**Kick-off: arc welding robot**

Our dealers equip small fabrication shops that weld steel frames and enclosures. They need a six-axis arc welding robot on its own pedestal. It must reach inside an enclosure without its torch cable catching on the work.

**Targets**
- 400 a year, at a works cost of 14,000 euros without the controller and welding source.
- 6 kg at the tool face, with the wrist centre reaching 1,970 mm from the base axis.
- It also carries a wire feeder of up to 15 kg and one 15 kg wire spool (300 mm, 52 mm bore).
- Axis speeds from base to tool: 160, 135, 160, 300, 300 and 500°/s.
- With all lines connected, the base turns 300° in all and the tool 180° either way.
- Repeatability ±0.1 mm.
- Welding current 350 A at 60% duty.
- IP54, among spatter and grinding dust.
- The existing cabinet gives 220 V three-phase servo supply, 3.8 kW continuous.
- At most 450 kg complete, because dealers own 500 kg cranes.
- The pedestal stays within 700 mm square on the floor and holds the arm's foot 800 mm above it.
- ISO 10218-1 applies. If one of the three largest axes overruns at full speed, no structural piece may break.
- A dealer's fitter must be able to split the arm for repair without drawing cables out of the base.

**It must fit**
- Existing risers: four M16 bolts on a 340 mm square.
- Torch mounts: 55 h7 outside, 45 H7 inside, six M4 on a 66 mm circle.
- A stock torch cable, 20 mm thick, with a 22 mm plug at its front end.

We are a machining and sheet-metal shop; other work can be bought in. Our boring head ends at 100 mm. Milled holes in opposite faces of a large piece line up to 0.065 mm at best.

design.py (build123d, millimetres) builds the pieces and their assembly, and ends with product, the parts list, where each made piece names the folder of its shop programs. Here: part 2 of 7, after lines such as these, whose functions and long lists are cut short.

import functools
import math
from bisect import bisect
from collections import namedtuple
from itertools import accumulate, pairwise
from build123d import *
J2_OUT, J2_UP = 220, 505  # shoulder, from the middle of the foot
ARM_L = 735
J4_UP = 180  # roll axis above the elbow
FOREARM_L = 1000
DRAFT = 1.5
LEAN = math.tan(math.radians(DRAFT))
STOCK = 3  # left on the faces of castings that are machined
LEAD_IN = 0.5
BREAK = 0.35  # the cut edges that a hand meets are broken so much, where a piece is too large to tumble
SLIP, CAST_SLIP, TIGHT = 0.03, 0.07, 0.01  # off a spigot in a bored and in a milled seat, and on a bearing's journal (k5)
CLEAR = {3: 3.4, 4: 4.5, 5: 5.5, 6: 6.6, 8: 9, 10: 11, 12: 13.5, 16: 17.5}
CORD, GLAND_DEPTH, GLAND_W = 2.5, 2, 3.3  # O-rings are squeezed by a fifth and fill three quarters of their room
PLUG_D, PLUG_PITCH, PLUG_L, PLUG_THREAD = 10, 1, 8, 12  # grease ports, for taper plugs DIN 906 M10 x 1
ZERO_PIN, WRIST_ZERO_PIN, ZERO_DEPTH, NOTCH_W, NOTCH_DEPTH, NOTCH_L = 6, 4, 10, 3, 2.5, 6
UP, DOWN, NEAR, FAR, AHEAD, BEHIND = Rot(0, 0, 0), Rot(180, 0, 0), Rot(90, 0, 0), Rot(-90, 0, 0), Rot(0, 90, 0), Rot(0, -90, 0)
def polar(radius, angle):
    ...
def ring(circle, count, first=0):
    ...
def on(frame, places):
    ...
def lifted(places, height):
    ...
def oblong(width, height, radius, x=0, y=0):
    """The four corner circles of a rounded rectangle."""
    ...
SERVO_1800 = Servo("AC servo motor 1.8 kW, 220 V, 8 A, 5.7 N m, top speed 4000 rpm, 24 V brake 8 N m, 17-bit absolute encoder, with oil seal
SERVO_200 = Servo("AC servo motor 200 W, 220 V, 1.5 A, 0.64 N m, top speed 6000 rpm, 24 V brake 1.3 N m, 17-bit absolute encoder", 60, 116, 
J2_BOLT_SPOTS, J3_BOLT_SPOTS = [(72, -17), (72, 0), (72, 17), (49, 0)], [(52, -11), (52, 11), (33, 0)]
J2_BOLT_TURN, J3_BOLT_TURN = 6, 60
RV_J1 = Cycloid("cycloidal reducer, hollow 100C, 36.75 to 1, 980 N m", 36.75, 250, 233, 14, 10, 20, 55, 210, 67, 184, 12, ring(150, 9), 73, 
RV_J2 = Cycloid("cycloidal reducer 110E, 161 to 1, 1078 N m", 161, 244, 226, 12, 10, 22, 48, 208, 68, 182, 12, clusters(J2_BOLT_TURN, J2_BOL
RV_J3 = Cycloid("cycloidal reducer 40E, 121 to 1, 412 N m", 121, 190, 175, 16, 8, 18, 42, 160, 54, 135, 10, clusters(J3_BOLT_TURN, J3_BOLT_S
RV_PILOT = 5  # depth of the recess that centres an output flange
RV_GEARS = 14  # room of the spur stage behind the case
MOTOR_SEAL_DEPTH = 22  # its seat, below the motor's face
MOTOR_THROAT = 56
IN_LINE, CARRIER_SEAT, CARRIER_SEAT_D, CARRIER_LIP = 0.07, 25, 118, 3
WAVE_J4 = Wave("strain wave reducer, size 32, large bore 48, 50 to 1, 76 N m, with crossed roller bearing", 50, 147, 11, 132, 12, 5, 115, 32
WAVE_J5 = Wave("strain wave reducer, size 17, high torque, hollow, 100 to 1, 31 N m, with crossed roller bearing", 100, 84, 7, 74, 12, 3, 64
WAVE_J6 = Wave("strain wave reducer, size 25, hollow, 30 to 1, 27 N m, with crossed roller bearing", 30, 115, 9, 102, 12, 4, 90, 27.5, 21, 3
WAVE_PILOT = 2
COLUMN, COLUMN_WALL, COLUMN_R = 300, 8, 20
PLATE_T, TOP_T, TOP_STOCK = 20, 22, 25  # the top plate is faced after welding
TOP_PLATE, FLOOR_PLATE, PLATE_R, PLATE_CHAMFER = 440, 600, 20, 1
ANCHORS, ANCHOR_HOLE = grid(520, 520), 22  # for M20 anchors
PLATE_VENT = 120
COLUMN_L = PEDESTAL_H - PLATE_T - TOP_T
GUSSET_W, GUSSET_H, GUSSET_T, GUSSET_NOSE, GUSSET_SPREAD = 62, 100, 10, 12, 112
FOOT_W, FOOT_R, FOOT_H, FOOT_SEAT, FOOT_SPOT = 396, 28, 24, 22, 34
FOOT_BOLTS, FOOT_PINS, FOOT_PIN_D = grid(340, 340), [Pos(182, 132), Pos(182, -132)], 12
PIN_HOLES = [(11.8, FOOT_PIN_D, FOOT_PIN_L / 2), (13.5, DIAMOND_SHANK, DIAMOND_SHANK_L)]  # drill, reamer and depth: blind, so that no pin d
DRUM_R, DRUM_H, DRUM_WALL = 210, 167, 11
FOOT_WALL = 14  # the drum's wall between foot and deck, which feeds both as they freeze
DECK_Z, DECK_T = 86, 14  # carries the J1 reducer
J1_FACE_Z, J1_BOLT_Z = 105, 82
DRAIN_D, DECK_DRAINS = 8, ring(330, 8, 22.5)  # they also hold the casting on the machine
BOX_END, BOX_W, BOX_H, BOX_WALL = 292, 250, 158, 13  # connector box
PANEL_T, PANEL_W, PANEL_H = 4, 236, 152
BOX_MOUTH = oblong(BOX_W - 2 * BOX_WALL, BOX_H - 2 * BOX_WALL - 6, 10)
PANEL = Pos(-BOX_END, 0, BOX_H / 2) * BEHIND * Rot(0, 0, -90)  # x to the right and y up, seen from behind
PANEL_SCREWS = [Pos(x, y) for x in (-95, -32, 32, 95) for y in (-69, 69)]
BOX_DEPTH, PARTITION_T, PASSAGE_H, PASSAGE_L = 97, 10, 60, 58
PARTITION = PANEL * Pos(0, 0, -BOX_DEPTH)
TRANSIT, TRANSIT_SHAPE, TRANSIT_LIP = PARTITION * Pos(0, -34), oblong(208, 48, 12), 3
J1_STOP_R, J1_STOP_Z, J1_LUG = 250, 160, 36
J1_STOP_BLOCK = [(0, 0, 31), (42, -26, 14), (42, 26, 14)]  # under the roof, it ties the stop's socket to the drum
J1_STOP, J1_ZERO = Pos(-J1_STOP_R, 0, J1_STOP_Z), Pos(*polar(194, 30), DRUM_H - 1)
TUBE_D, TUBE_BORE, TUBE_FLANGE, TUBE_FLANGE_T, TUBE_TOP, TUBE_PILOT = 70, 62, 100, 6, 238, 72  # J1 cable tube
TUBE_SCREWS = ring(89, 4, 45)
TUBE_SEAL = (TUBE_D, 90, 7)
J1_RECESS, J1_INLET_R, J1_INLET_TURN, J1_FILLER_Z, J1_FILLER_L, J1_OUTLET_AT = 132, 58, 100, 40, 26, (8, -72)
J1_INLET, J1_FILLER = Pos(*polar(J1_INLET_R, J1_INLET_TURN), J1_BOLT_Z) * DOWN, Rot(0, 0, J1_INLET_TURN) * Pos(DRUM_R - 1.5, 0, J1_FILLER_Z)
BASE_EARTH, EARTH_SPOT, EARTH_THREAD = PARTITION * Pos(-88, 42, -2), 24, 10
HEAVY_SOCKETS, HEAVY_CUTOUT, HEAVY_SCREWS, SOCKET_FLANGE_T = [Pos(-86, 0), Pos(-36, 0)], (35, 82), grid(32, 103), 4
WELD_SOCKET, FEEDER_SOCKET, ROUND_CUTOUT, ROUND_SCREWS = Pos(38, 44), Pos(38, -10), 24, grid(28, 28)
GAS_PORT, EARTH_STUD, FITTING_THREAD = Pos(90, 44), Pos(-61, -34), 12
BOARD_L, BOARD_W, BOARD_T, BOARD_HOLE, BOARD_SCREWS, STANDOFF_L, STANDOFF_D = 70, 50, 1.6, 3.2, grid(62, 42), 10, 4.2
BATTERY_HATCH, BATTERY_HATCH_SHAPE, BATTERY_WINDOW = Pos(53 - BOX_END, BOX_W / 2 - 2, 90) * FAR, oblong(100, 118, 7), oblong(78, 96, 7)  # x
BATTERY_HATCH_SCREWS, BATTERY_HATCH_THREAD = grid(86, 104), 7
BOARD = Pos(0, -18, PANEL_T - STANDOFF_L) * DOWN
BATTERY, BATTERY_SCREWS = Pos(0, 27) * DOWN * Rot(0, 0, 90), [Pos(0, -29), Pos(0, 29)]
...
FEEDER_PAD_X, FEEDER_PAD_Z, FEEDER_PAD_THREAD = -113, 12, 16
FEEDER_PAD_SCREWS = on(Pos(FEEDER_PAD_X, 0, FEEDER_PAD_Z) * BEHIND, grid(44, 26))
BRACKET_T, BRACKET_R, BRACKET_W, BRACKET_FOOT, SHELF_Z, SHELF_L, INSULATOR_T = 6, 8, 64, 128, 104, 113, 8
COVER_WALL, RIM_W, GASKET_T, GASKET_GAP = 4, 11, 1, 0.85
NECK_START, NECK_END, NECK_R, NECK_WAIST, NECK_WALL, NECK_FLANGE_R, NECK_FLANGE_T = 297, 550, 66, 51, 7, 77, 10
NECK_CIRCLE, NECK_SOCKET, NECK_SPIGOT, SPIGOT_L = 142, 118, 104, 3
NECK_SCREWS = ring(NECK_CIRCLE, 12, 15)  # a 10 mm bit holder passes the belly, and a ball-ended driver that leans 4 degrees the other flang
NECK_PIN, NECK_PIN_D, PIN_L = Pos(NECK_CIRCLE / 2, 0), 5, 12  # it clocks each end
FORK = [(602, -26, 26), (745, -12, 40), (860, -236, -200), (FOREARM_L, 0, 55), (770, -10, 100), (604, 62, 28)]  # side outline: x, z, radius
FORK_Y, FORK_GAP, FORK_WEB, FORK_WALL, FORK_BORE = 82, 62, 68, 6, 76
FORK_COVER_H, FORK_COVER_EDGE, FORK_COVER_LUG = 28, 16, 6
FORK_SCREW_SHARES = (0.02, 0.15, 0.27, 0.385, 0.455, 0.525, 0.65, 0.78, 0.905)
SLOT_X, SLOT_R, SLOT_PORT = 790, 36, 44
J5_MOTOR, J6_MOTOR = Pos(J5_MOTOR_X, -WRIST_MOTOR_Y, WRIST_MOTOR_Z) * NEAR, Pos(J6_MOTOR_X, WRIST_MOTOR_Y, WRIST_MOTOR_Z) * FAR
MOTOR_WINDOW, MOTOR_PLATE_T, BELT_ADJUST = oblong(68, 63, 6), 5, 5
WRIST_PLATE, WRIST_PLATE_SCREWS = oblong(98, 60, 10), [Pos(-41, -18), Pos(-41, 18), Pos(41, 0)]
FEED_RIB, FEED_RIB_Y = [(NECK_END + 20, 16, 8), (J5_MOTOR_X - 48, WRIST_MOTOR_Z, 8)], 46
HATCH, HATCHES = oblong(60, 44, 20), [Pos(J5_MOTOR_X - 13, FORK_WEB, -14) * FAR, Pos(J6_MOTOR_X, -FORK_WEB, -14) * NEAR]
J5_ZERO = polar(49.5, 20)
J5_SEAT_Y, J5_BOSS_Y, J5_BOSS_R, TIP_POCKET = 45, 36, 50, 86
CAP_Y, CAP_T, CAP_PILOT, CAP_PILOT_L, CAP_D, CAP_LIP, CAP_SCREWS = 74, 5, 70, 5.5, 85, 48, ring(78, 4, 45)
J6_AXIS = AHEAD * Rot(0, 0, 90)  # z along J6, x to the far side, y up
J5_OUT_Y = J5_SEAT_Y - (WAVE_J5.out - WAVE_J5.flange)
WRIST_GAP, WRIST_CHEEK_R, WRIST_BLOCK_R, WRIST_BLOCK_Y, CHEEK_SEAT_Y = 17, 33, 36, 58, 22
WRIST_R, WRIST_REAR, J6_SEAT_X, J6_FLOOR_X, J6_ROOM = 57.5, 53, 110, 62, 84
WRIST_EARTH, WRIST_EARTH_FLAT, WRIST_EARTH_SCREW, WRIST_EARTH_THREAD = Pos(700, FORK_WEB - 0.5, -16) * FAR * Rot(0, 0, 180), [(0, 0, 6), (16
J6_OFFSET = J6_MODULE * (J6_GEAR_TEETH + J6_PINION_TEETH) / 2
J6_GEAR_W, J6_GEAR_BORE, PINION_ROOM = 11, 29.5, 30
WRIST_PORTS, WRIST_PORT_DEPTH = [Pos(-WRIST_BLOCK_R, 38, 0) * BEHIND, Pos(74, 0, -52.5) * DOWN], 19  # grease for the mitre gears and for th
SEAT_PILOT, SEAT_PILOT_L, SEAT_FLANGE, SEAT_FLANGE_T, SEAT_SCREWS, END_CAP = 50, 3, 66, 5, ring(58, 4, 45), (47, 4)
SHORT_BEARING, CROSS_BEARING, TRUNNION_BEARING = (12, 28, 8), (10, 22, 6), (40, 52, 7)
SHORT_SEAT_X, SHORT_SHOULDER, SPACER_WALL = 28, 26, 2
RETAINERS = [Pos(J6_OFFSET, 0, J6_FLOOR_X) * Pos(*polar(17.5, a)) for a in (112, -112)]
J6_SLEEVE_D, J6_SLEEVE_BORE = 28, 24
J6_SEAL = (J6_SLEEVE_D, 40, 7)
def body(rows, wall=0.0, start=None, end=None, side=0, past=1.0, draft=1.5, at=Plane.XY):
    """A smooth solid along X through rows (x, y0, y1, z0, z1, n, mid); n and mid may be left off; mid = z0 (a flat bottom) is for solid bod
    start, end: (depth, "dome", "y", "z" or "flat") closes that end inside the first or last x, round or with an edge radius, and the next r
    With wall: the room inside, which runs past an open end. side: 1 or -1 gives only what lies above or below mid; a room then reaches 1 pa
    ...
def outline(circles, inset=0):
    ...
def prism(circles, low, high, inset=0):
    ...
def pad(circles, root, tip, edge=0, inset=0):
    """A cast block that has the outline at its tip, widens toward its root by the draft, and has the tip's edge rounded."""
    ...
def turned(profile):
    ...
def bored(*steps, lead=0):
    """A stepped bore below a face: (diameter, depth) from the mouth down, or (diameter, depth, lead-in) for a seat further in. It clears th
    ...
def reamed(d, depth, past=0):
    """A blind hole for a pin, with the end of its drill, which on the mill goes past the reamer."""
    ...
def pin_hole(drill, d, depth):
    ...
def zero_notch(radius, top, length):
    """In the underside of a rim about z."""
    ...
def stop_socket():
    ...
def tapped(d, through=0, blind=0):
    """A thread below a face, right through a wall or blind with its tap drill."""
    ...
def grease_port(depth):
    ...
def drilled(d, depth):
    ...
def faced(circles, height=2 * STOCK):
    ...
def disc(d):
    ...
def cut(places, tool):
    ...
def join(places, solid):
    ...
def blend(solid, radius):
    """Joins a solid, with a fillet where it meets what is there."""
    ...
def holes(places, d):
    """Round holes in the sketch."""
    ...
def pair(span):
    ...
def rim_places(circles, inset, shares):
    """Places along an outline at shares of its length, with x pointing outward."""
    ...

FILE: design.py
# ---------------------------------------------------------------- base


@functools.cache
def base_outside():
    """The outside of the base as it is moulded, with its machining stock."""
    top, hub, deck = DRUM_R - DRUM_H * math.tan(math.radians(DRAFT)), RV_J1.output / 2 + 12, DECK_Z + DECK_T
    with BuildPart() as base:
        add(turned([(0, -STOCK), (DRUM_R, -STOCK), (top, DRUM_H, 3), (0, DRUM_H)]))
        blend(pad(oblong(2 * BOX_END + STOCK, BOX_W, 6), -STOCK, BOX_H, 5) & Solid.make_box(320, 300, 200, Plane((-320, -150, -20))), 6)
        blend(pad(oblong(FOOT_W, FOOT_W, FOOT_R), -STOCK, FOOT_H, 4), 4)
        add(J1_STOP * pad(disc(STOP_BOSS), BOX_H - 5 - J1_STOP_Z, STOCK, 1.5))
        add(turned([(0, 200), (0, J1_FACE_Z + STOCK), (hub - 17, J1_FACE_Z + STOCK, 2), (hub - 15, J1_FACE_Z + RV_PILOT + STOCK, 1), (hub, J1_FACE_Z + RV_PILOT + STOCK, 2),
                    (hub + 3, deck, 6), (top - DRUM_WALL - 2, deck, 8), (top - DRUM_WALL + 1, 200)]), mode=Mode.SUBTRACT)
        add(J1_ZERO * pad(disc(18), deck - DRUM_H - 1, 0, 2))
    return base.part


@functools.cache
def base_core():
    """The room under the deck with its print, the connector box, and the window between them."""
    inner, hub, width = DRUM_R - FOOT_WALL, RV_J1.output / 2 + 12, BOX_W - 2 * BOX_WALL
    drum = turned([(0, DECK_Z - 10), (DRUM_R - 2, DECK_Z - 10, 6), (DRUM_R - 4, 200), (0, 200)])
    with BuildPart() as core:
        add(turned([(0, -30), (inner - 2, -30), (inner, -STOCK), (inner - 4, DECK_Z, 10), (hub - 6, DECK_Z, 4), (hub - 10, J1_BOLT_Z - STOCK, 2), (0, J1_BOLT_Z - STOCK)]))
        add(PARTITION * prism(oblong(width, PASSAGE_H, 10, y=DECK_Z - 10 - (PASSAGE_H + BOX_H) / 2), -PASSAGE_L, 0))
        cut([PARTITION], prism(oblong(BOX_W, BOX_H + 2 * STOCK, 1), -PARTITION_T, 20))
        add(TRANSIT * prism(TRANSIT_SHAPE, -PARTITION_T - 1, 1, STOCK))
        add(PANEL * prism(BOX_MOUTH, -BOX_DEPTH, 12) - drum)
        cut([J1_STOP], pad(J1_STOP_BLOCK, 0, -STOP_SOCKET_L - STOP_FLOOR, 6))
        cut([J1_FILLER], pad(disc(24), 0, -J1_FILLER_L, 3))
    return core.part


def make_base():
    with BuildPart() as base:
        add(base_outside())
        add(base_core(), mode=Mode.SUBTRACT)
        cut([DOWN], faced(oblong(2 * BOX_END + 20, 2 * DRUM_R + 20, 5)))
        cut([PANEL], faced(oblong(BOX_W + 20, BOX_H + 40, 5), 12))
        cut(on(PANEL, PANEL_SCREWS), tapped(5))
        cut([BATTERY_HATCH], prism(BATTERY_HATCH_SHAPE, 0, 3 * STOCK, -1))
        cut([BATTERY_HATCH], prism(BATTERY_WINDOW, -BOX_WALL - 2, 1))
        cut(on(BATTERY_HATCH, BATTERY_HATCH_SCREWS), tapped(4, blind=BATTERY_HATCH_THREAD))
        cut(lifted(FOOT_BOLTS, FOOT_SEAT), faced(disc(FOOT_SPOT)))
        cut(lifted(FOOT_BOLTS, FOOT_SEAT), drilled(CLEAR[16], FOOT_H))
        cut(lifted(FOOT_PINS, FOOT_H), drilled(FOOT_PIN_D, FOOT_H + 1))
        # seat of the J1 reducer's carrier and of the cable tube
        top = Pos(0, 0, J1_FACE_Z + RV_PILOT)
        cut([top], faced(disc(RV_J1.output + 40)))
        cut([top], bored((RV_J1.output, RV_PILOT), (J1_RECESS, RV_PILOT + GLAND_DEPTH), (TUBE_PILOT, 40), lead=LEAD_IN))
        under = Pos(0, 0, J1_BOLT_Z) * DOWN
        cut([under], faced(disc(RV_J1.output + 24)))
        cut(on(Pos(0, 0, J1_FACE_Z), RV_J1.bolts), drilled(CLEAR[RV_J1.bolt], 30))
        cut([under], drilled(TUBE_PILOT + 2 * GLAND_W, GLAND_DEPTH))
        cut(on(under, TUBE_SCREWS), tapped(5))
        cut([J1_INLET], grease_port(J1_FACE_Z - J1_BOLT_Z))
        cut([J1_FILLER], drilled(PLUG_D, J1_FILLER_L + 1))
        cut([TRANSIT], prism(TRANSIT_SHAPE, -PARTITION_T - 1, 1))
        cut([BASE_EARTH], faced(disc(EARTH_SPOT)))
        cut([BASE_EARTH], tapped(6, blind=EARTH_THREAD))
        cut(lifted(DECK_DRAINS, DECK_Z + DECK_T), drilled(DRAIN_D, DECK_T + 1))
        cut([J1_STOP], faced(disc(STOP_BOSS + 8)))
        cut([J1_STOP], stop_socket())
        cut([J1_ZERO], reamed(ZERO_PIN, ZERO_DEPTH, 1))
    return base.part


# ---------------------------------------------------------------- turret


def gear_boss(unit, radius, motor_y):
    """The housing of a cycloidal reducer with its motor behind; z points to the lower arm."""
    seat, motor = -ARM_Y - unit.seat + STOCK, -motor_y - STOCK
    return turned([(0, seat), (radius - 1, seat, 2), (radius, 0), (radius - 1, -14, 14), (90, motor + 16, 14), (88, motor, 2), (0, motor)])


def gear_room(unit, motor_y):
    back, wall, r = -ARM_Y - unit.back, -motor_y + MOTOR_SEAL_DEPTH + 5, unit.body / 2 - STOCK - 1
    return turned([(0, 60), (r + 2, 60), (r, back + 1, 4), (r - 8, back - RV_GEARS - 8, 10), (54, wall, 10), (0, wall)])


def motor_seat(face, boss, *steps):
    """Pilot and threads for a motor of frame 130, and the steps of the bore behind them."""
    cut([face], faced(disc(boss + 4)))
    cut(on(face, ring(SERVO_1800.circle, 4, 45)), faced(disc(36)))
    cut([face], bored((SERVO_1800.pilot, SERVO_1800.pilot_h + 1), *steps, lead=LEAD_IN))
    cut(on(face, ring(SERVO_1800.circle, 4, 45)), tapped(SERVO_1800.screw))


def carrier_face(face):
    """The step inside a gear room on which the seal carrier's lip lies."""
    return face * DOWN * Pos(0, 0, CARRIER_SEAT)


def through_seat(face):
    motor_seat(face, MOTOR_BOSS)
    cut([carrier_face(face)], faced(disc(CARRIER_SEAT_D), 6 * STOCK))
    cut([carrier_face(face)], bored((SERVO_1800.pilot, CARRIER_SEAT), lead=LEAD_IN))


def reducer_seat(face, unit, radius, turn=0):
    cut([face], faced(disc(2 * radius + 6)))
    cut([face], bored((unit.body, unit.back - unit.seat + 2), lead=2 * LEAD_IN))
    cut(on(face, ring(unit.circle, unit.count, turn)), tapped(unit.screw))


def double_pad(circles, front, back):
    """A cast block with draft on both sides of the parting."""
    return pad(circles, 0, front, 2) + pad(circles, 0, -back, 2, (back - front) * LEAN)


def zero_ear(zero, face):
    """It stands out from a reducer's housing, just short of the reducer's seat."""
    radius, angle = zero
    return double_pad([(*polar(radius, angle), 10), (*polar(radius - 36, angle), 16)], face - 1, EAR_BACK)


def sector(first, last, low, high, radius=300):
    corners = [(0, 0), *(polar(radius, first + (last - first) * k / 4) for k in range(5))]
    return Solid.extrude(Face(Wire.make_polygon([(x, y, low) for x, y in corners])), (0, 0, high - low))


def upright(wall=0):
    return body([(z, -front, -rear, far, near, n, mid) for z, rear, front, far, near, n, mid in UPRIGHT], wall, at=UPRIGHT_PLANE)


MOTOR_BOSS, PINION_DEPTH = 180, J1_MOTOR_Z - J1_GEAR_Z + 3
PINION_STEPS = [(MOTOR_THROAT, PINION_DEPTH), (PINION_WASHER[1] + 4, PINION_DEPTH + 10)]
J2_SEAT = J2_AXIS * Pos(0, 0, -ARM_Y - RV_J2.seat)
J2_MOTOR = Pos(J2_OUT, J2_MOTOR_Y, J2_UP) * FAR
J1_SEAT = Pos(0, 0, J1_SEAT_Z) * DOWN
J1_STEPS = [(J1_ROOM_D, J1_ROOM_TOP - J1_SEAT_Z), (J1_BEARING[1], J1_BEARING_TOP + 0.5 - J1_SEAT_Z, LEAD_IN), (TUBE_SEAL[1], TUBE_SEAL_TOP - J1_SEAT_Z, LEAD_IN), (TUBE_D + 6, J1_ROOF - J1_SEAT_Z + 2)]
J2_ZERO_HOLE = J2_SEAT * Pos(*polar(*J2_ZERO), -1)
TURRET_WINDOW = Pos(160, 0, 300) * FAR  # for the J2 motor's leads


@functools.cache
def turret_upright():
    """The upright with the J2 housing, before it is cored."""
    with BuildPart() as tower:
        add(upright())
        blend(J2_AXIS * gear_boss(RV_J2, J2_BOSS_R, J2_MOTOR_Y), 6)
        seat = -ARM_Y - RV_J2.seat
        add(J2_AXIS * pad(J2_STOP_PAD, 0, seat - 1, 4))
        join(on(J2_AXIS, J2_STOPS), double_pad(disc(STOP_BOSS), seat + STOCK, STOP_SOCKET_L + STOP_FLOOR - seat))
        add(J2_AXIS * zero_ear(J2_ZERO, seat))
    return tower.part


@functools.cache
def turret_casting():
    """The turret as it is poured, with its machining stock."""
    hub, inner, gear = RV_J1.od / 2 + 7, PAN_R - PAN_WALL, J1_ROOM_D / 2
    with BuildPart() as turret:
        # pan, rim and the hub over the J1 reducer
        add(turned([(0, J1_SEAT_Z - STOCK), (hub, J1_SEAT_Z - STOCK, 2), (hub + 3, RIM_Z, 5), (inner, RIM_Z), (RIM_R, RIM_Z + 2, 4), (RIM_R, RIM_TOP - 3, 4), (PAN_R, RIM_TOP, 3),
                    (PAN_R, PAN_TOP + STOCK, 2), (inner, PAN_TOP + STOCK, 2), (inner, PAN_FLOOR, 8), (hub + 4, PAN_FLOOR, 8), (hub - 4, J1_GEAR_Z - 2, 8), (gear + 16, J1_GEAR_Z - 2, 8),
                    (gear + 12, J1_ROOF, 12), (0, J1_ROOF)]))
        middle = Solid.make_cylinder(inner - 20, 400)
        add(sector(COVER_TO - 3, 40, PAN_FRONT, 320), mode=Mode.SUBTRACT)
        add(sector(COVER_FROM + 2, COVER_TO - 2, PAN_SILL, 330) - middle, mode=Mode.SUBTRACT)
        add(Pos(0, 0, RIM_Z + 18) * NEAR * prism([(inner + 16, 0, 14), (J1_STOP_R, 0, 14)], -J1_LUG, J1_LUG))
        add(J1_MOTOR * pad(disc(J1_MOTOR_BOSS), J1_ROOF - J1_MOTOR_Z - 8, STOCK, 2))
        add(J1_MOTOR * pad(disc(76), PAN_FLOOR - J1_MOTOR_Z - 2, -20))
        join(on(J1_MOTOR, ring(SERVO_1800.circle, 4, 45)), pad(disc(28), -29, STOCK - 0.5, 2))
        join(LID_SCREWS, turned([(0, STOCK - 0.5), (7.5, STOCK - 0.5, 1), (7.5, -22, 6), (0, -30)]))
        add(Pos(REEL_PAD_X, 0, REEL_PAD_Z) * FAR * pad(oblong(110, 78, 12), inner - 12, REEL_PAD_Y + STOCK, 2))
        add(Pos(REEL_PAD_X, 172, 0) * pad(oblong(52, 82, 10), PAN_FLOOR - 2, J1_MOTOR_Z - 4, 6))  # rib from the J1 motor to the reel pad
        add(COVER_POST * pad(disc(14), J1_ROOF - COVER_POST.position.Z - 2, STOCK, 2))
        add(turret_upright())
        # rooms: in the upright, over the cable tube, and for the gears of J1 and J2
        room = upright(UPRIGHT_WALL) & Solid.make_box(500, 300, 270, Plane((-50, -150, PAN_FLOOR + 6)))
        room -= turned([(0, 150), (hub - 2, 150), (hub - 2, J1_GEAR_Z + 2, 8), (gear + 20, J1_GEAR_Z + 4, 8), (gear + 16, J1_ROOF + 2, 12), (0, J1_ROOF + 2)])
        room -= J2_AXIS * J2_STOPS[0] * prism(disc(STOP_BOSS + 10), -100, 100)
        add(room - J2_AXIS * prism([(0, 0, J2_BOSS_R - 6), (J2_STOPS[1].position.X, J2_STOPS[1].position.Y, 32), (140, 0, 40)], -100, 100), mode=Mode.SUBTRACT)
        add(J1_MOTOR * turned([(0, 10), (25, 10), (24, -20), (14, -50, 4), (0, -50)]), mode=Mode.SUBTRACT)
        add(turned([(0, J1_ROOF - 1), (44, J1_ROOF - 1, 3), (46, J1_ROOF + 8), (50, PAN_TOP + 4, 24), (0, PAN_TOP + 4)]) - J1_MOTOR * prism(disc(J1_MOTOR_BOSS + 6), -60, 10), mode=Mode.SUBTRACT)
        add(TURRET_WINDOW * prism(oblong(70, 44, 20), 0, 60), mode=Mode.SUBTRACT)
        add(J2_AXIS * gear_room(RV_J2, J2_MOTOR_Y), mode=Mode.SUBTRACT)
        add(turned([(0, 150), (RV_J1.body / 2 - 4, 150), (RV_J1.body / 2 - 5, RIM_Z - 1, 3), (gear - 4, RIM_Z - 1, 4), (gear - 6, J1_ROOM_TOP - STOCK, 5), (0, J1_ROOM_TOP - STOCK)]), mode=Mode.SUBTRACT)
    return turret.part


def make_turret():
    with BuildPart() as turret:
        add(turret_casting())
        # J1 gear room and seats
        reducer_seat(J1_SEAT, RV_J1, RV_J1.od / 2 + 9, -J1_CASE_TURN)
        cut([J1_SEAT], bored(*J1_STEPS))
        motor_seat(J1_MOTOR, J1_MOTOR_BOSS, *PINION_STEPS)
        # J2
        reducer_seat(J2_SEAT, RV_J2, J2_BOSS_R, 15)
        cut(on(J2_SEAT, J2_STOPS), faced(disc(STOP_BOSS + 6)))
        cut(on(J2_SEAT, J2_STOPS), stop_socket())
        cut([J2_ZERO_HOLE], drilled(ZERO_PIN, -ARM_Y - RV_J2.seat + EAR_BACK))
        cut([J1_ZERO * Pos(0, 0, PAN_FLOOR - J1_ZERO.position.Z)], drilled(ZERO_PIN, PAN_FLOOR - RIM_Z + 1))
        through_seat(J2_MOTOR)
        cut([J1_OUTLET], grease_port(J1_ROOF - J1_ROOM_TOP + 1))
        cut([J2_OUTLET], grease_port(OUTLET_DEPTH))
        cut(lifted(PAN_DRAINS, PAN_FLOOR), drilled(DRAIN_D, 14))
        cut(lifted(TIE_HOLES, 60), drilled(DRAIN_D, 95))
        # lid, cable cover and reel holder
        add(sector(LID_FROM, LID_TO, PAN_TOP, PAN_TOP + 2 * STOCK) - Solid.make_cylinder(PAN_R - 30, 400), mode=Mode.SUBTRACT)
        cut(LID_SCREWS, tapped(5))
        cut([COVER_POST], faced(disc(22)))
        cut([COVER_POST], tapped(5, blind=POST_STUD + 2))
        cut([Rot(0, 0, a) * Pos(PAN_R, 0, SKIRT_SCREW_Z) * AHEAD for a in SKIRT_ANGLES], tapped(5, PAN_WALL + 1))
        cut([Pos(REEL_PAD_X, REEL_PAD_Y, REEL_PAD_Z) * FAR], faced(oblong(130, 96, 10)))
        cut(REEL_PAD_SCREWS, tapped(8))
    return turret.part


# ---------------------------------------------------------------- lower arm
ARM_HUBS = [(Pos(0, 0), RV_J2, J2_BOLT_SPOTS, J2_BOLT_TURN), (Pos(ARM_L, 0), RV_J3, J3_BOLT_SPOTS, J3_BOLT_TURN)]


def hub_pin(unit):
    """The diamond pin that clocks an output flange, relieved toward the pilot"""
    return Rot(0, 0, unit.crank_turn) * Pos(unit.bolts[0].position.length, 0) * Rot(0, 0, 90)


def bolt_pockets(spots, first):
    """The outlines of the three pockets that sink the heads of the output bolts."""
    corners = [spots[0], spots[-2], spots[-1]]
    return [[(*polar(radius + (1.5 if angle else 0), first + turn + angle), POCKET_R) for radius, angle in corners] for turn in (0, 120, 240)]


@functools.cache
def arm_outside():
    with BuildPart() as arm:
        add(body(ARM, **ARM_ENDS))
        for hub, unit, *_ in ARM_HUBS:
            blend(hub * pad(disc(unit.output + 30), -15, RV_PILOT + STOCK, 2), 3)
        lug = [(*polar(J3_DOG_R, 90 - J3_DOG_TURNS[0]), STOP_D / 2 + DOG_FILLET + 3), (*polar(J3_HUB_R - 22, 90 - J3_DOG_TURNS[0]), 30)]
        add(Pos(ARM_L, 0) * pad(lug, ARM_MID, RV_PILOT - 1, 2))
        add(Pos(ARM_L, 0) * pad(lug, ARM_MID, 2 * ARM_MID - RV_PILOT + 1, 10))
        for top, shape in zip(DOG_TOPS, DOG_SHAPES):
            blend(top * pad(shape, DOG_ROOT + 2 - top.position.Z, 0, 2), DOG_FILLET)
        join(ARM_SADDLES, pad(oblong(SADDLE_SPAN + 18, 20, 9), -16, STOCK, 2))
    return arm.part


@functools.cache
def arm_core():
    """The hollow between the hubs and both scoops, which run out as core prints."""
    with BuildPart() as core:
        add(body(ARM, ARM_WALL, **ARM_ENDS) & Solid.make_box(ARM_L - 200, 400, 200, Plane((114, -200, -150))))
        add(prism(disc(2 * J2_HUB_R - 30), ARM_HUB_Z - 1, 50), mode=Mode.SUBTRACT)
        add(Pos(ARM_L, 0) * prism(disc(2 * J3_HUB_R - 34), ARM_HUB_Z - 1, 50), mode=Mode.SUBTRACT)
        for mouth in MOUTHS:
            add(pad(mouth, ARM_HUB_Z, -125, inset=2))
        for saddle in LOOM_SADDLES:
            cut([saddle], pad(oblong(LOOM_SPAN + 16, 16, 7), saddle.position.Z + 2, STOCK - 1, 2))
        add(pad(DOG_BED, RV_PILOT, DOG_ROOT, 5), mode=Mode.SUBTRACT)
        cut(ARM_DOGS[2:], pad(disc(STOP_D + 50), RV_PILOT, DOG_ROOT, 5))
    return core.part


def make_lower_arm():
    with BuildPart() as arm:
        add(arm_outside())
        add(arm_core(), mode=Mode.SUBTRACT)
        for hub, unit, spots, first in ARM_HUBS:
            cut([hub * Pos(0, 0, RV_PILOT)], faced(disc(unit.output + 36)))
            cut([hub * Pos(0, 0, RV_PILOT)], bored((unit.output, RV_PILOT), (HUB_RECESS, RV_PILOT + GLAND_DEPTH), lead=LEAD_IN))
            cut(on(hub, unit.bolts), drilled(CLEAR[unit.bolt], 45))
            cut([hub * hub_pin(unit)], pin_hole(*PIN_HOLES[1]))
            for pocket in bolt_pockets(spots, first):
                add(hub * prism(pocket, ARM_HUB_Z - 2, POCKET_Z), mode=Mode.SUBTRACT)
        cut(ARM_TIES, drilled(DRAIN_D, 20))
        cut(DOG_TOPS[::2], reamed(ZERO_PIN, ZERO_DEPTH))
        add(bored(HUB_WELL), mode=Mode.SUBTRACT)
        cut(ARM_INLETS[:1], faced(disc(INLET_SPOT[0])))
        cut([GREASE_WAY], drilled(GREASE_WAY_D, GREASE_WAY_L))
        for inlet, depth in zip(ARM_INLETS, INLET_DEPTHS):
            cut([inlet], grease_port(depth))
        cut(ARM_SADDLES, faced(oblong(SADDLE_SPAN + 34, 36, 10)))
        cut([saddle * end for saddle in ARM_SADDLES for end in pair(SADDLE_SPAN)], tapped(5, 24))
        cut(LOOM_SADDLES, faced(oblong(LOOM_SPAN + 20, 24, 6)))
        cut(on(LOOM_SADDLES[0], pair(LOOM_SPAN)), tapped(5, 17))
        cut(on(LOOM_SADDLES[1], pair(LOOM_SPAN)), tapped(5))
    return arm.part

def clamp_plate(unit, spots, first):
    """It lies in the first of the three pockets."""
    with BuildPart() as plate:
        with BuildSketch():
            add(outline(bolt_pockets(spots, first)[0], CLAMP_PLAY))
            holes(unit.bolts[:len(spots)], CLEAR[unit.bolt])
        extrude(amount=CLAMP_T)
    return plate.part


def make_j2_clamp_plate():
    return clamp_plate(RV_J2, J2_BOLT_SPOTS, J2_BOLT_TURN)


def make_j3_clamp_plate():
    return clamp_plate(RV_J3, J3_BOLT_SPOTS, J3_BOLT_TURN)


# ---------------------------------------------------------------- cast covers (z from the joint face)
SIDE_SCREWS = rim_places(SIDE, RIM_W / 2, SIDE_SCREW_SHARES)
FORK_SCREWS = rim_places(FORK, RIM_W / 2, FORK_SCREW_SHARES)
SNOUT = Pos(SNOUT_X, SNOUT_Z, SNOUT_H) * Rot(0, SNOUT_LEAN - 90, 0)
SNOUT_FOOT = [(SNOUT_X, SNOUT_Z, SNOUT_R)]


def scallop(width):
    """A notch from a screw's head out through the cover's side."""
    return [(0, 0, width / 2), (8, 0, width / 2)]


def cover_outside(circles, height, edge):
    return pad(circles, -STOCK, height, edge, height * LEAN)


def cover_room(circles, height, edge, screws, notch):
    room = pad(circles, -STOCK - 8, height - COVER_WALL, edge - COVER_WALL, height * LEAN + COVER_WALL)
    return room - [place * pad(scallop(notch + 2 * COVER_WALL), height, -STOCK - 10) for place in screws]


def cover_holes(screws, d, notch, lug):
    cut([DOWN], faced(disc(2400)))
    cut(lifted(screws, lug), faced(scallop(notch), 70))
    cut(lifted(screws, lug), drilled(CLEAR[d], lug + 1))


@functools.cache
def side_cover_outside():
    snout = pad(SNOUT_FOOT, -STOCK, SNOUT_H + SNOUT_R).split(Plane(SNOUT).offset(STOCK), Keep.BOTTOM)
    return cover_outside(SIDE, SIDE_H, SIDE_EDGE) + snout


def side_cover_room():
    return cover_room(SIDE, SIDE_H, SIDE_EDGE, SIDE_SCREWS, 12)


def make_side_cover():
    with BuildPart() as cover:
        add(side_cover_outside())
        add(side_cover_room(), mode=Mode.SUBTRACT)
        cover_holes(SIDE_SCREWS, 5, 12, SIDE_LUG)
        cut([SNOUT], faced(disc(4 * SNOUT_R)))
        cut([SNOUT], bored((SNOUT_THREAD, GLAND_L + 3), (SNOUT_THREAD - GLAND_PITCH, SNOUT_DEPTH)))
    return cover.part


def fork_cover_room():
    return cover_room(FORK, FORK_COVER_H, FORK_COVER_EDGE, FORK_SCREWS, 10)


@functools.cache
def make_near_fork_cover():
    with BuildPart() as cover:
        add(cover_outside(FORK, FORK_COVER_H, FORK_COVER_EDGE))
        add(fork_cover_room(), mode=Mode.SUBTRACT)
        cover_holes(FORK_SCREWS, 4, 10, FORK_COVER_LUG)
    return cover.part


def make_far_fork_cover():
    with BuildPart() as cover:
        add(mirror(make_near_fork_cover(), Plane.XY, mode=Mode.PRIVATE))
    return cover.part


# ---------------------------------------------------------------- elbow
J3_SEAT = NEAR * Pos(0, 0, -ARM_Y - RV_J3.seat)
J3_MOTOR = Pos(0, J3_MOTOR_Y, 0) * FAR
J3_ZERO_HOLE = J3_SEAT * Pos(*polar(*J3_ZERO), -1)
J4_SEAT = J4_AXIS * Pos(0, 0, J4_SEAT_X)
J4_MOTOR = J4_AXIS * Pos(J4_SPAN, 0, BELT_CASE_FRONT)
REAR_FACE = J4_AXIS * Pos(0, 0, BARREL_REAR) * DOWN
SIDE_FACE = Pos(0, SIDE_Y, 0) * NEAR
FEEDER_PAD, FEEDER_PAD_SHAPE = Pos(FEEDER_PAD_X, 0, FEEDER_PAD_Z) * BEHIND, oblong(68, 48, 10)
GATE_SPOT = Pos((BARREL_REAR + BELT_CASE_FRONT) / 2, J4_SPAN + BELT_CASE[1][2] - 1.5, J4_UP) * FAR  # where the sprue is milled off


@functools.cache
def elbow_outside():
    seat = -ARM_Y - RV_J3.seat + STOCK
    with BuildPart() as elbow:
        add(body(STRUT, at=STRUT_PLANE))
        blend(NEAR * gear_boss(RV_J3, J3_BOSS_R, J3_MOTOR_Y), 4)
        blend(J4_AXIS * turned([(0, 170), (52, 170), (BARREL_R, 186, 22), (BARREL_R, BARREL_FRONT + STOCK, 2), (0, BARREL_FRONT + STOCK)]), 10)
        case = prism(BELT_CASE, BARREL_REAR - STOCK, BARREL_FRONT).split(Plane((J4_SPAN, 0, BELT_CASE_FRONT + STOCK - 0.5), z_dir=(LEAN, 0, 1)), Keep.BOTTOM)
        add(J4_AXIS * case.fillet(4, case.faces().sort_by(Axis.Z)[-1].edges()))
        blend(NEAR * (pad(SIDE, 0, STOCK - SIDE_Y, 2) + pad(SIDE, 0, -34, 28, (34 + SIDE_Y - STOCK) * LEAN)), 3)
        add(NEAR * J3_STOP * pad(disc(STOP_BOSS), 0, seat - 0.5, 2))
        add(NEAR * zero_ear(J3_ZERO, seat - STOCK))
        blend(FEEDER_PAD * prism(FEEDER_PAD_SHAPE, -30, STOCK), 4)
    return elbow.part


@functools.cache
def elbow_core():
    """The belt room, the cable room behind the side cover, the bore for J4 and the hollow of the strut."""
    bore, recess = WAVE_J4.body / 2 - STOCK, J4_RECESS / 2 - STOCK
    with BuildPart() as core:
        add(J4_AXIS * prism(BELT_CASE, BARREL_REAR - STOCK, BELT_ROOM_FRONT, BELT_CASE_WALL))
        add(J4_AXIS * turned([(0, 184), (50, 184), (BARREL_R - 12, 196, 12), (BARREL_R - 12, BELT_ROOM_FRONT + 1, 5), (bore, BELT_ROOM_FRONT + 1, 3), (bore, J4_SEAT_X + STOCK, 2),
                              (recess, J4_SEAT_X + STOCK, 2), (recess, BARREL_FRONT + STOCK), (0, BARREL_FRONT + STOCK)]))
        keep = J4_AXIS * prism(disc(2 * BARREL_R - 6), BELT_ROOM_FRONT - 2, 300)
        add(NEAR * prism(SIDE, 16, STOCK - SIDE_Y, RIM_W) - keep)
        add(body(STRUT, STRUT_WALL, at=STRUT_PLANE) - NEAR * prism([(0, 0, J3_BOSS_R - 2)], -80, 80) - Solid.make_box(100, 200, 300, Plane((BELT_ROOM_FRONT - 8, -100, 0))))
        cut([NEAR * J3_STOP], pad(disc(STOP_BOSS - 4), 60, -ARM_Y - RV_J3.seat - STOP_SOCKET_L - STOP_FLOOR, 4))
    return core.part


def make_elbow_housing():
    with BuildPart() as elbow:
        add(elbow_outside())
        add(elbow_core(), mode=Mode.SUBTRACT)
        add(NEAR * gear_room(RV_J3, J3_MOTOR_Y), mode=Mode.SUBTRACT)
        # J3
        reducer_seat(J3_SEAT, RV_J3, J3_BOSS_R, 11.25)
        cut([J3_SEAT * J3_STOP], faced(disc(STOP_BOSS + 6)))
        cut([J3_SEAT * J3_STOP], stop_socket())
        cut([J3_ZERO_HOLE], drilled(ZERO_PIN, -ARM_Y - RV_J3.seat + EAR_BACK))
        through_seat(J3_MOTOR)
        cut([STRUT_PORT * Pos(0, 0, 50)], drilled(STRUT_PORT_D, 34))
        cut(lifted(STRUT_HOLES, 60), drilled(DRAIN_D, 120))
        cut([J3_OUTLET], grease_port(OUTLET_DEPTH))
        # J4
        front = J4_AXIS * Pos(0, 0, BARREL_FRONT)
        cut([front], faced(disc(2 * BARREL_R + 8)))
        cut([front], bored((J4_RECESS, BARREL_FRONT - J4_SEAT_X)))
        cut([J4_AXIS], zero_notch(BARREL_R, BARREL_FRONT, NOTCH_L))
        cut([J4_SEAT], bored((WAVE_J4.body, J4_SEAT_X - BELT_ROOM_FRONT), lead=LEAD_IN))
        cut(on(J4_SEAT, ring(WAVE_J4.circle, WAVE_J4.count)), tapped(WAVE_J4.screw))
        cut([J4_MOTOR], prism(J4_PLATE, 0, 2 * STOCK, -BELT_ADJUST / 2))
        cut([GATE_SPOT], faced(disc(36)))
        cut([J4_MOTOR], drilled(J4_PULLEY_PORT, 9))
        cut(on(J4_MOTOR, J4_PLATE_SCREWS), tapped(5, BELT_CASE_FRONT - BELT_ROOM_FRONT))
        cut([REAR_FACE], prism(BELT_CASE, 0, 2 * STOCK, -1))
        cut(on(REAR_FACE, REAR_SCREWS), tapped(4))
        # side cover and feeder bracket
        cut([SIDE_FACE], prism(SIDE, 0, 2 * STOCK, -5))
        cut(on(SIDE_FACE, SIDE_SCREWS), tapped(5))
        cut([PLUG_PAD], faced(disc(PLUG_PAD_D)))
        cut(on(PLUG_PAD, PLUG_PLATE_SCREWS), tapped(4))
        cut([FEEDER_PAD], faced(oblong(80, 60, 10)))
        cut(FEEDER_PAD_SCREWS, tapped(8, blind=FEEDER_PAD_THREAD))
    return elbow.part


# ---------------------------------------------------------------- neck (z along the forearm)


def neck_outside():
    rear, front, r = NECK_START + NECK_FLANGE_T + STOCK, NECK_END - NECK_FLANGE_T - STOCK, NECK_FLANGE_R + STOCK
    return turned([(0, NECK_START - STOCK), (r, NECK_START - STOCK), (r, rear), (NECK_R - 2, rear + 1, 3), (NECK_R - 2, 330, 300), (NECK_R, 375, 600), (NECK_R, 452, 160), (NECK_WAIST, 504, 60),
                   (NECK_WAIST + 1, front - 2, 6), (r, front), (r, NECK_END + SPIGOT_L + STOCK), (0, NECK_END + SPIGOT_L + STOCK)])


def neck_core():
    r, waist = NECK_R - NECK_WALL, NECK_WAIST - NECK_WALL
    return turned([(0, NECK_START - STOCK), (r - 4, NECK_START - STOCK), (r - 3, 330, 300), (r, 375, 500), (r, 451, 150), (waist, 503, 60), (waist, NECK_END + SPIGOT_L + STOCK), (0, NECK_END + SPIGOT_L + STOCK)])


def neck_rim(start, end):
    """The corners of a flange's rim from one face to the other, with both edges broken."""
    edge = math.copysign(BREAK, end - start)
    return [(NECK_FLANGE_R - BREAK, start), (NECK_FLANGE_R, start + edge), (NECK_FLANGE_R, end - edge), (NECK_FLANGE_R - BREAK, end)]


def make_neck():
    rear, front = NECK_START + NECK_FLANGE_T, NECK_END - NECK_FLANGE_T
    with BuildPart() as neck:
        add(neck_outside())
        add(neck_core(), mode=Mode.SUBTRACT)
        add(turned([(0, 280), (90, 280), (90, rear + 8), (NECK_R - 1, rear + 8), (NECK_R - 1, rear), *neck_rim(rear, NECK_START), (NECK_SOCKET / 2 + LEAD_IN, NECK_START),
                    (NECK_SOCKET / 2, NECK_START + LEAD_IN), (NECK_SOCKET / 2, NECK_START + SPIGOT_L + 1), (0, NECK_START + SPIGOT_L + 1)]), mode=Mode.SUBTRACT)
        spigot = (NECK_SPIGOT - CAST_SLIP) / 2
        add(turned([(0, 570), (90, 570), (90, front - 8), (NECK_R - 2, front - 8), (NECK_R - 2, front), *neck_rim(front, NECK_END), (spigot, NECK_END),
                    (spigot, NECK_END + SPIGOT_L - LEAD_IN), (spigot - LEAD_IN, NECK_END + SPIGOT_L), (0, NECK_END + SPIGOT_L)]), mode=Mode.SUBTRACT)
        chamfer(neck.edges().filter_by(GeomType.CIRCLE).filter_by(lambda edge: abs(edge.radius - NECK_R + 2) < 0.01).filter_by_position(Axis.Z, front - 8, front - 1), BREAK)
        cut(lifted(NECK_SCREWS, rear), drilled(CLEAR[5], NECK_FLANGE_T + 1))
        cut(lifted(NECK_SCREWS, NECK_END), drilled(CLEAR[5], NECK_FLANGE_T + 1))
        cut([NECK_PIN * Pos(0, 0, z) for z in (rear, NECK_END)], drilled(NECK_PIN_D, NECK_FLANGE_T + 1))
    return neck.part


# ---------------------------------------------------------------- fork
FORK_REAR = J6_AXIS * Pos(0, 0, NECK_END) * DOWN
J5_SEAT, CAP_SEAT = Pos(FOREARM_L, -J5_SEAT_Y, 0) * NEAR, Pos(FOREARM_L, CAP_Y, 0) * FAR
FORK_FACES = [Pos(0, -FORK_Y, 0) * NEAR, Pos(0, FORK_Y, 0) * NEAR]
FORK_THREADS = on(FORK_FACES[0], FORK_SCREWS) + [FORK_FACES[1] * place * DOWN for place in FORK_SCREWS]
FORK_ZERO = Pos(FOREARM_L + J5_ZERO[0], FORK_Y, J5_ZERO[1]) * FAR


@functools.cache
def fork_outside():
    with BuildPart() as fork:
        for side in (1, -1):
            add(NEAR * pad(FORK, 0, side * (FORK_Y + STOCK)))
        blend(J6_AXIS * turned([(0, NECK_END - STOCK), (NECK_FLANGE_R, NECK_END - STOCK, 2), (NECK_FLANGE_R, NECK_END + 19, 4), (58, NECK_END + 25, 12), (46, NECK_END + 72), (0, NECK_END + 72)]), 3)
        for side, motor in ((1, J5_MOTOR), (-1, J6_MOTOR)):  # belt rooms
            room = NEAR * pad(FORK, side * (FORK_Y + 10), side * FORK_WEB, 3, RIM_W + 0.4) - motor * pad(WRIST_PLATE, -6, STOCK - 1, 0, -1)
            add(room if side > 0 else room - CAP_SEAT * pad(disc(TIP_POCKET + 6), -10, STOCK), mode=Mode.SUBTRACT)
        add(J5_SEAT * pad(disc(TIP_POCKET - 2 * STOCK - 2), 30, STOCK, 3), mode=Mode.SUBTRACT)
    return fork.part


def fork_slot(grown=0):
    return prism(oblong(400, 2 * FORK_GAP, SLOT_R, SLOT_X + 200), -90, 120, -grown)


@functools.cache
def fork_core():
    """The slot between the prongs, the motor room and the cable way through the nose."""
    with BuildPart() as core:
        room = NEAR * prism(FORK, 0.5 - FORK_GAP, FORK_GAP - 0.5, FORK_WALL - 1) & Solid.make_box(300, 200, 300, Plane((NECK_END - 40, -100, -150)))
        add(room - fork_slot(FORK_WALL) - NEAR * pad(FEED_RIB, FORK_GAP, FEED_RIB_Y, 3))
        add(J6_AXIS * prism(disc(FORK_BORE), NECK_END - STOCK, NECK_END + 50))
        add(J6_AXIS * prism(disc(SLOT_PORT), SLOT_X - 20, SLOT_X + 20))
        add(fork_slot() - J5_SEAT * pad(disc(2 * J5_BOSS_R), FORK_GAP - J5_SEAT_Y + 2, J5_BOSS_Y - J5_SEAT_Y, 3))
    return core.part


def make_fork():
    with BuildPart() as fork:
        add(fork_outside())
        add(fork_core(), mode=Mode.SUBTRACT)
        cut([FORK_FACES[0], FORK_FACES[1] * DOWN], faced(disc(2400)))
        cut(FORK_THREADS, tapped(4))
        cut([FORK_REAR], faced(disc(2 * NECK_FLANGE_R + 8)))
        cut([FORK_REAR], bored((NECK_SPIGOT, SPIGOT_L + 1), lead=LEAD_IN))
        cut(on(FORK_REAR, NECK_SCREWS), tapped(5))
        cut([FORK_REAR * NECK_PIN], reamed(NECK_PIN_D, PIN_L / 2))
        cut([FORK_ZERO], drilled(WRIST_ZERO_PIN, FORK_Y - FORK_GAP + 1))
        cut([WRIST_EARTH], faced(WRIST_EARTH_FLAT))
        cut([WRIST_EARTH], tapped(WRIST_EARTH_SCREW, WRIST_EARTH_THREAD))
        cut(HATCHES, prism(HATCH, FORK_GAP - FORK_WEB - 2, 1))
        # seats of the wrist drives
        for motor in (J5_MOTOR, J6_MOTOR):
            cut([motor], prism(WRIST_PLATE, 0, 20, -3))
            cut([motor], prism(MOTOR_WINDOW, -12, 1))
            cut(on(motor, WRIST_PLATE_SCREWS), tapped(4, 10))
        cut([J5_SEAT, CAP_SEAT], faced(disc(TIP_POCKET), 45))
        cut([J5_SEAT], bored((WAVE_J5.body, 12), lead=LEAD_IN))
        cut(on(J5_SEAT, ring(WAVE_J5.circle, WAVE_J5.count)), tapped(WAVE_J5.screw, 10))
        cut([CAP_SEAT], bored((CAP_PILOT, 14), lead=LEAD_IN))
        cut(on(CAP_SEAT, CAP_SCREWS), tapped(3))
    return fork.part


# ---------------------------------------------------------------- wrist body
J6_SEAT = J6_AXIS * Pos(0, 0, J6_SEAT_X)
CHEEK_FACE, BLOCK_FACE = Pos(0, -J5_OUT_Y - WAVE_PILOT, 0) * NEAR, Pos(0, WRIST_BLOCK_Y, 0) * FAR
J5_OUT_SCREWS = on(Pos(0, -CHEEK_SEAT_Y, 0) * FAR, ring(WAVE_J5.out_circle, WAVE_J5.out_count))
WRIST_ZERO = Pos(J5_ZERO[0], WRIST_BLOCK_Y, J5_ZERO[1]) * FAR


@functools.cache
def wrist_outside():
    with BuildPart() as wrist:
        add(J6_AXIS * turned([(0, WRIST_REAR - 1), (47, WRIST_REAR + 3, 6), (WRIST_R, 86, 30), (WRIST_R, J6_SEAT_X + STOCK, 2), (0, J6_SEAT_X + STOCK)]))
        add(NEAR * pad([(0, 0, WRIST_CHEEK_R), (62, 0, 31)], 0, J5_OUT_Y + WAVE_PILOT + STOCK, 2))
        add(FAR * pad([(0, 0, WRIST_BLOCK_R), (70, 0, 29)], 0, WRIST_BLOCK_Y + STOCK, 4))
    return wrist.part


def wrist_core():
    """The gap in which the torch cable swings, its way along J6, and the gear room."""
    room = turned([(0, 40), (15, 40), (15, J6_FLOOR_X + STOCK, 2), (J6_ROOM / 2 - STOCK, J6_FLOOR_X + STOCK, 3), (J6_ROOM / 2 - STOCK, J6_SEAT_X + STOCK), (0, J6_SEAT_X + STOCK)])
    return prism(oblong(120, 2 * WRIST_GAP, 6, WRIST_REAR - 59.5), -60, 60) + J6_AXIS * room


def make_wrist_body():
    with BuildPart() as wrist:
        add(wrist_outside())
        add(wrist_core(), mode=Mode.SUBTRACT)
        # cheek on the J5 output
        cut([CHEEK_FACE], faced(disc(2 * WRIST_REAR - 1)))
        cut([CHEEK_FACE], bored((WAVE_J5.output, WAVE_PILOT), lead=LEAD_IN))
        cut(J5_OUT_SCREWS, drilled(CLEAR[WAVE_J5.out_screw], 14))
        # room of the bevel gears
        cut([BLOCK_FACE], faced(oblong(170, 100, 10, 35)))
        cut([BLOCK_FACE], bored((SEAT_PILOT, SEAT_PILOT_L + 1), (END_CAP[0], WRIST_BLOCK_Y + CHEEK_SEAT_Y, LEAD_IN), lead=LEAD_IN))
        cut(on(BLOCK_FACE, SEAT_SCREWS), tapped(3))
        cut([WRIST_ZERO], reamed(WRIST_ZERO_PIN, ZERO_DEPTH, 1))
        cut(lifted(WRIST_PORTS, STOCK), drilled(PLUG_D, WRIST_PORT_DEPTH))
        # J6 reducer, spur gears and the short shaft
        floor = J6_SEAT_X - J6_FLOOR_X
        cut([J6_SEAT], faced(disc(2 * WRIST_R + 6)))
        cut([J6_SEAT], bored((WAVE_J6.body, WAVE_J6.depth + 1), (J6_ROOM, floor), (J6_SEAL[1], floor + J6_SEAL[2], LEAD_IN), (J6_SLEEVE_D + 6, floor + 12), lead=LEAD_IN))
        cut([J6_SEAT * Pos(J6_OFFSET, 0)], bored((PINION_ROOM, floor), (SHORT_BEARING[1], J6_SEAT_X - SHORT_SEAT_X, LEAD_IN), (SHORT_SHOULDER, J6_SEAT_X - 19)))
        cut(on(J6_AXIS, RETAINERS), tapped(3))
        cut([J6_AXIS], zero_notch(WRIST_R, J6_SEAT_X, NOTCH_L))
        cut(on(J6_SEAT, ring(WAVE_J6.circle, WAVE_J6.count, 15)), tapped(WAVE_J6.screw))
    return wrist.part


# ---------------------------------------------------------------- pedestal


def plate_blank(width):
    with BuildSketch() as blank:
        RectangleRounded(width, width, PLATE_R)
        holes([Pos()], PLATE_VENT)
    return blank.face()


def make_floor_plate():
    blank = plate_blank(FLOOR_PLATE)
    with BuildPart() as plate:
        extrude(blank, PLATE_T)
        chamfer(plate.faces().sort_by(Axis.Z)[-1].outer_wire().edges(), PLATE_CHAMFER)
        with Locations(lifted(ANCHORS, PLATE_T)):
            CounterSinkHole(ANCHOR_HOLE / 2, ANCHOR_HOLE / 2 + PLATE_CHAMFER, counter_sink_angle=90)
    return plate.part


def make_column():
    with BuildPart() as column:
        with BuildSketch():
            RectangleRounded(COLUMN, COLUMN, COLUMN_R)
            RectangleRounded(COLUMN - 2 * COLUMN_WALL, COLUMN - 2 * COLUMN_WALL, COLUMN_R - COLUMN_WALL, mode=Mode.SUBTRACT)
        extrude(amount=COLUMN_L)
    return column.part


def make_top_plate():
    blank = plate_blank(TOP_PLATE)
    with BuildPart() as plate:
        extrude(blank, TOP_T)
        chamfer([edge for face in plate.faces().filter_by(Plane.XY) for edge in face.outer_wire().edges()], PLATE_CHAMFER)
        cut(lifted(FOOT_BOLTS, TOP_T), tapped(16, TOP_T + 1))
        for pin, sizes in zip(lifted(FOOT_PINS, TOP_T), PIN_HOLES):
            cut([pin], pin_hole(*sizes))
    return plate.part


def make_gusset():
    with BuildPart() as gusset:
        with BuildSketch():
            Polygon((0, 0), (GUSSET_W, 0), (GUSSET_W, GUSSET_NOSE), (GUSSET_NOSE, GUSSET_H), (0, GUSSET_H), align=None)
        extrude(amount=GUSSET_T)
    return gusset.part


# ---------------------------------------------------------------- sheet pieces
PANEL_M4 = [socket * screw for socket in HEAVY_SOCKETS for screw in HEAVY_SCREWS] + [socket * screw for socket in (WELD_SOCKET, FEEDER_SOCKET) for screw in ROUND_SCREWS]
BATTERY_THREADS, STANDOFFS = ([Pos(place.position.X, place.position.Y) for place in places] for places in (on(BATTERY, BATTERY_SCREWS), on(BOARD, BOARD_SCREWS)))
LID_THREADS, COVER_THREADS = ([Pos(place.position.X, place.position.Y) for place in places] for places in (on(JUNCTION, JUNCTION_SCREWS), on(COVER_SADDLE, pair(LOOM_SPAN))))
SKIRT_SCREWS = [Rot(0, 0, angle) * Pos(PAN_R + SKIRT_T, 0, SKIRT_SCREW_Z) * AHEAD for angle in SKIRT_ANGLES]
SKIRT_PORT = Rot(0, 0, SKIRT_PORT_TURN) * Pos(PAN_R + SKIRT_T, 0, SKIRT_PORT_Z) * AHEAD
SPARE_PORTS = [Rot(0, 0, turn) * Pos(PAN_R + SKIRT_T, 0, SPARE_Z) * AHEAD for turn in SPARE_TURNS]
HOLDER_FACE = Pos(0, REEL_PAD_Y + HOLDER_T, 0) * NEAR
CONDUIT_ARM = Pos(CONDUIT_ARM_X, REEL_PAD_Y + HOLDER_T, CONDUIT_ARM_Z) * Rot(0, 0, 90)
CONDUIT_PORT, CONDUIT_ARM_HOLES = Pos(CONDUIT_X, CONDUIT_Y, CONDUIT_ARM_Z), [HOLDER_FACE * place * Pos(0, 0, -CONDUIT_ARM_T) * DOWN for place in CONDUIT_ARM_SCREWS]
BRACKET = Pos(FEEDER_PAD_X, 0, SHELF_Z) * Rot(0, 0, 180)
WRIST_MOTOR_SCREWS = ring(SERVO_200.circle, 4, 45)


def make_connector_panel():
    with BuildPart() as panel:
        with BuildSketch():
            RectangleRounded(PANEL_W, PANEL_H, 6)
            with Locations(HEAVY_SOCKETS):
                RectangleRounded(*HEAVY_CUTOUT, 2, mode=Mode.SUBTRACT)
            holes([WELD_SOCKET, FEEDER_SOCKET], ROUND_CUTOUT)
            holes(PANEL_SCREWS, CLEAR[5])
            holes(PANEL_M4, 4)
            holes([EARTH_STUD], 4)
            holes([GAS_PORT], FITTING_THREAD + 0.5)
        extrude(amount=PANEL_T)
    return panel.part


def make_battery_hatch():
    with BuildPart() as hatch:
        with BuildSketch():
            add(outline(BATTERY_HATCH_SHAPE))
            holes(BATTERY_HATCH_SCREWS, CLEAR[4])
            holes(STANDOFFS, STANDOFF_D)
            holes(BATTERY_THREADS, 3)
        extrude(amount=PANEL_T)
    return hatch.part


def make_plug_plate():
    with BuildPart() as plate:
        with BuildSketch():
            add(outline(PLUG_PLATE))
            holes(PLUG_PLATE_SCREWS, CLEAR[4])
            for name, place in LOOM_SOCKETS.items():
                holes([place], CONNECTORS[name].thread + 0.5)
        extrude(amount=PLUG_PLATE_T)
    return plate.part


def make_battery_board():
    with BuildPart() as board:
        with BuildSketch():
            Rectangle(BOARD_L, BOARD_W)
            holes(BOARD_SCREWS, BOARD_HOLE)
        extrude(amount=BOARD_T)
    return board.part

def make_turret_lid():
    with BuildPart() as lid:
        with BuildSketch() as shape:
            Circle(PAN_R)
            Polygon(*LID_EDGE, align=None, mode=Mode.INTERSECT)
            fillet(shape.vertices(), 5)
            holes(lifted(LID_SCREWS, -PAN_TOP), CLEAR[5])
            holes([Pos(JUNCTION.position.X, JUNCTION.position.Y)], LID_PORT)
            holes(LID_THREADS, 4)
        extrude(amount=LID_T)
    return lid.part


def make_cover_skirt():
    with BuildPart() as skirt:
        with BuildSketch(Plane.XZ.rotated((0, 0, COVER_FROM))):
            with Locations((PAN_R, SKIRT_FOOT)):
                Rectangle(SKIRT_T, COVER_Z - SKIRT_FOOT, align=Align.MIN)
        revolve(axis=Axis.Z, revolution_arc=COVER_TO - COVER_FROM)
        cut(SKIRT_SCREWS, drilled(CLEAR[5], 2 * SKIRT_T))
        cut([SKIRT_PORT], drilled(SKIRT_PORT_D, 2 * SKIRT_T))
        cut(SPARE_PORTS, drilled(SPARE_D, 2 * SKIRT_T))
    return skirt.part
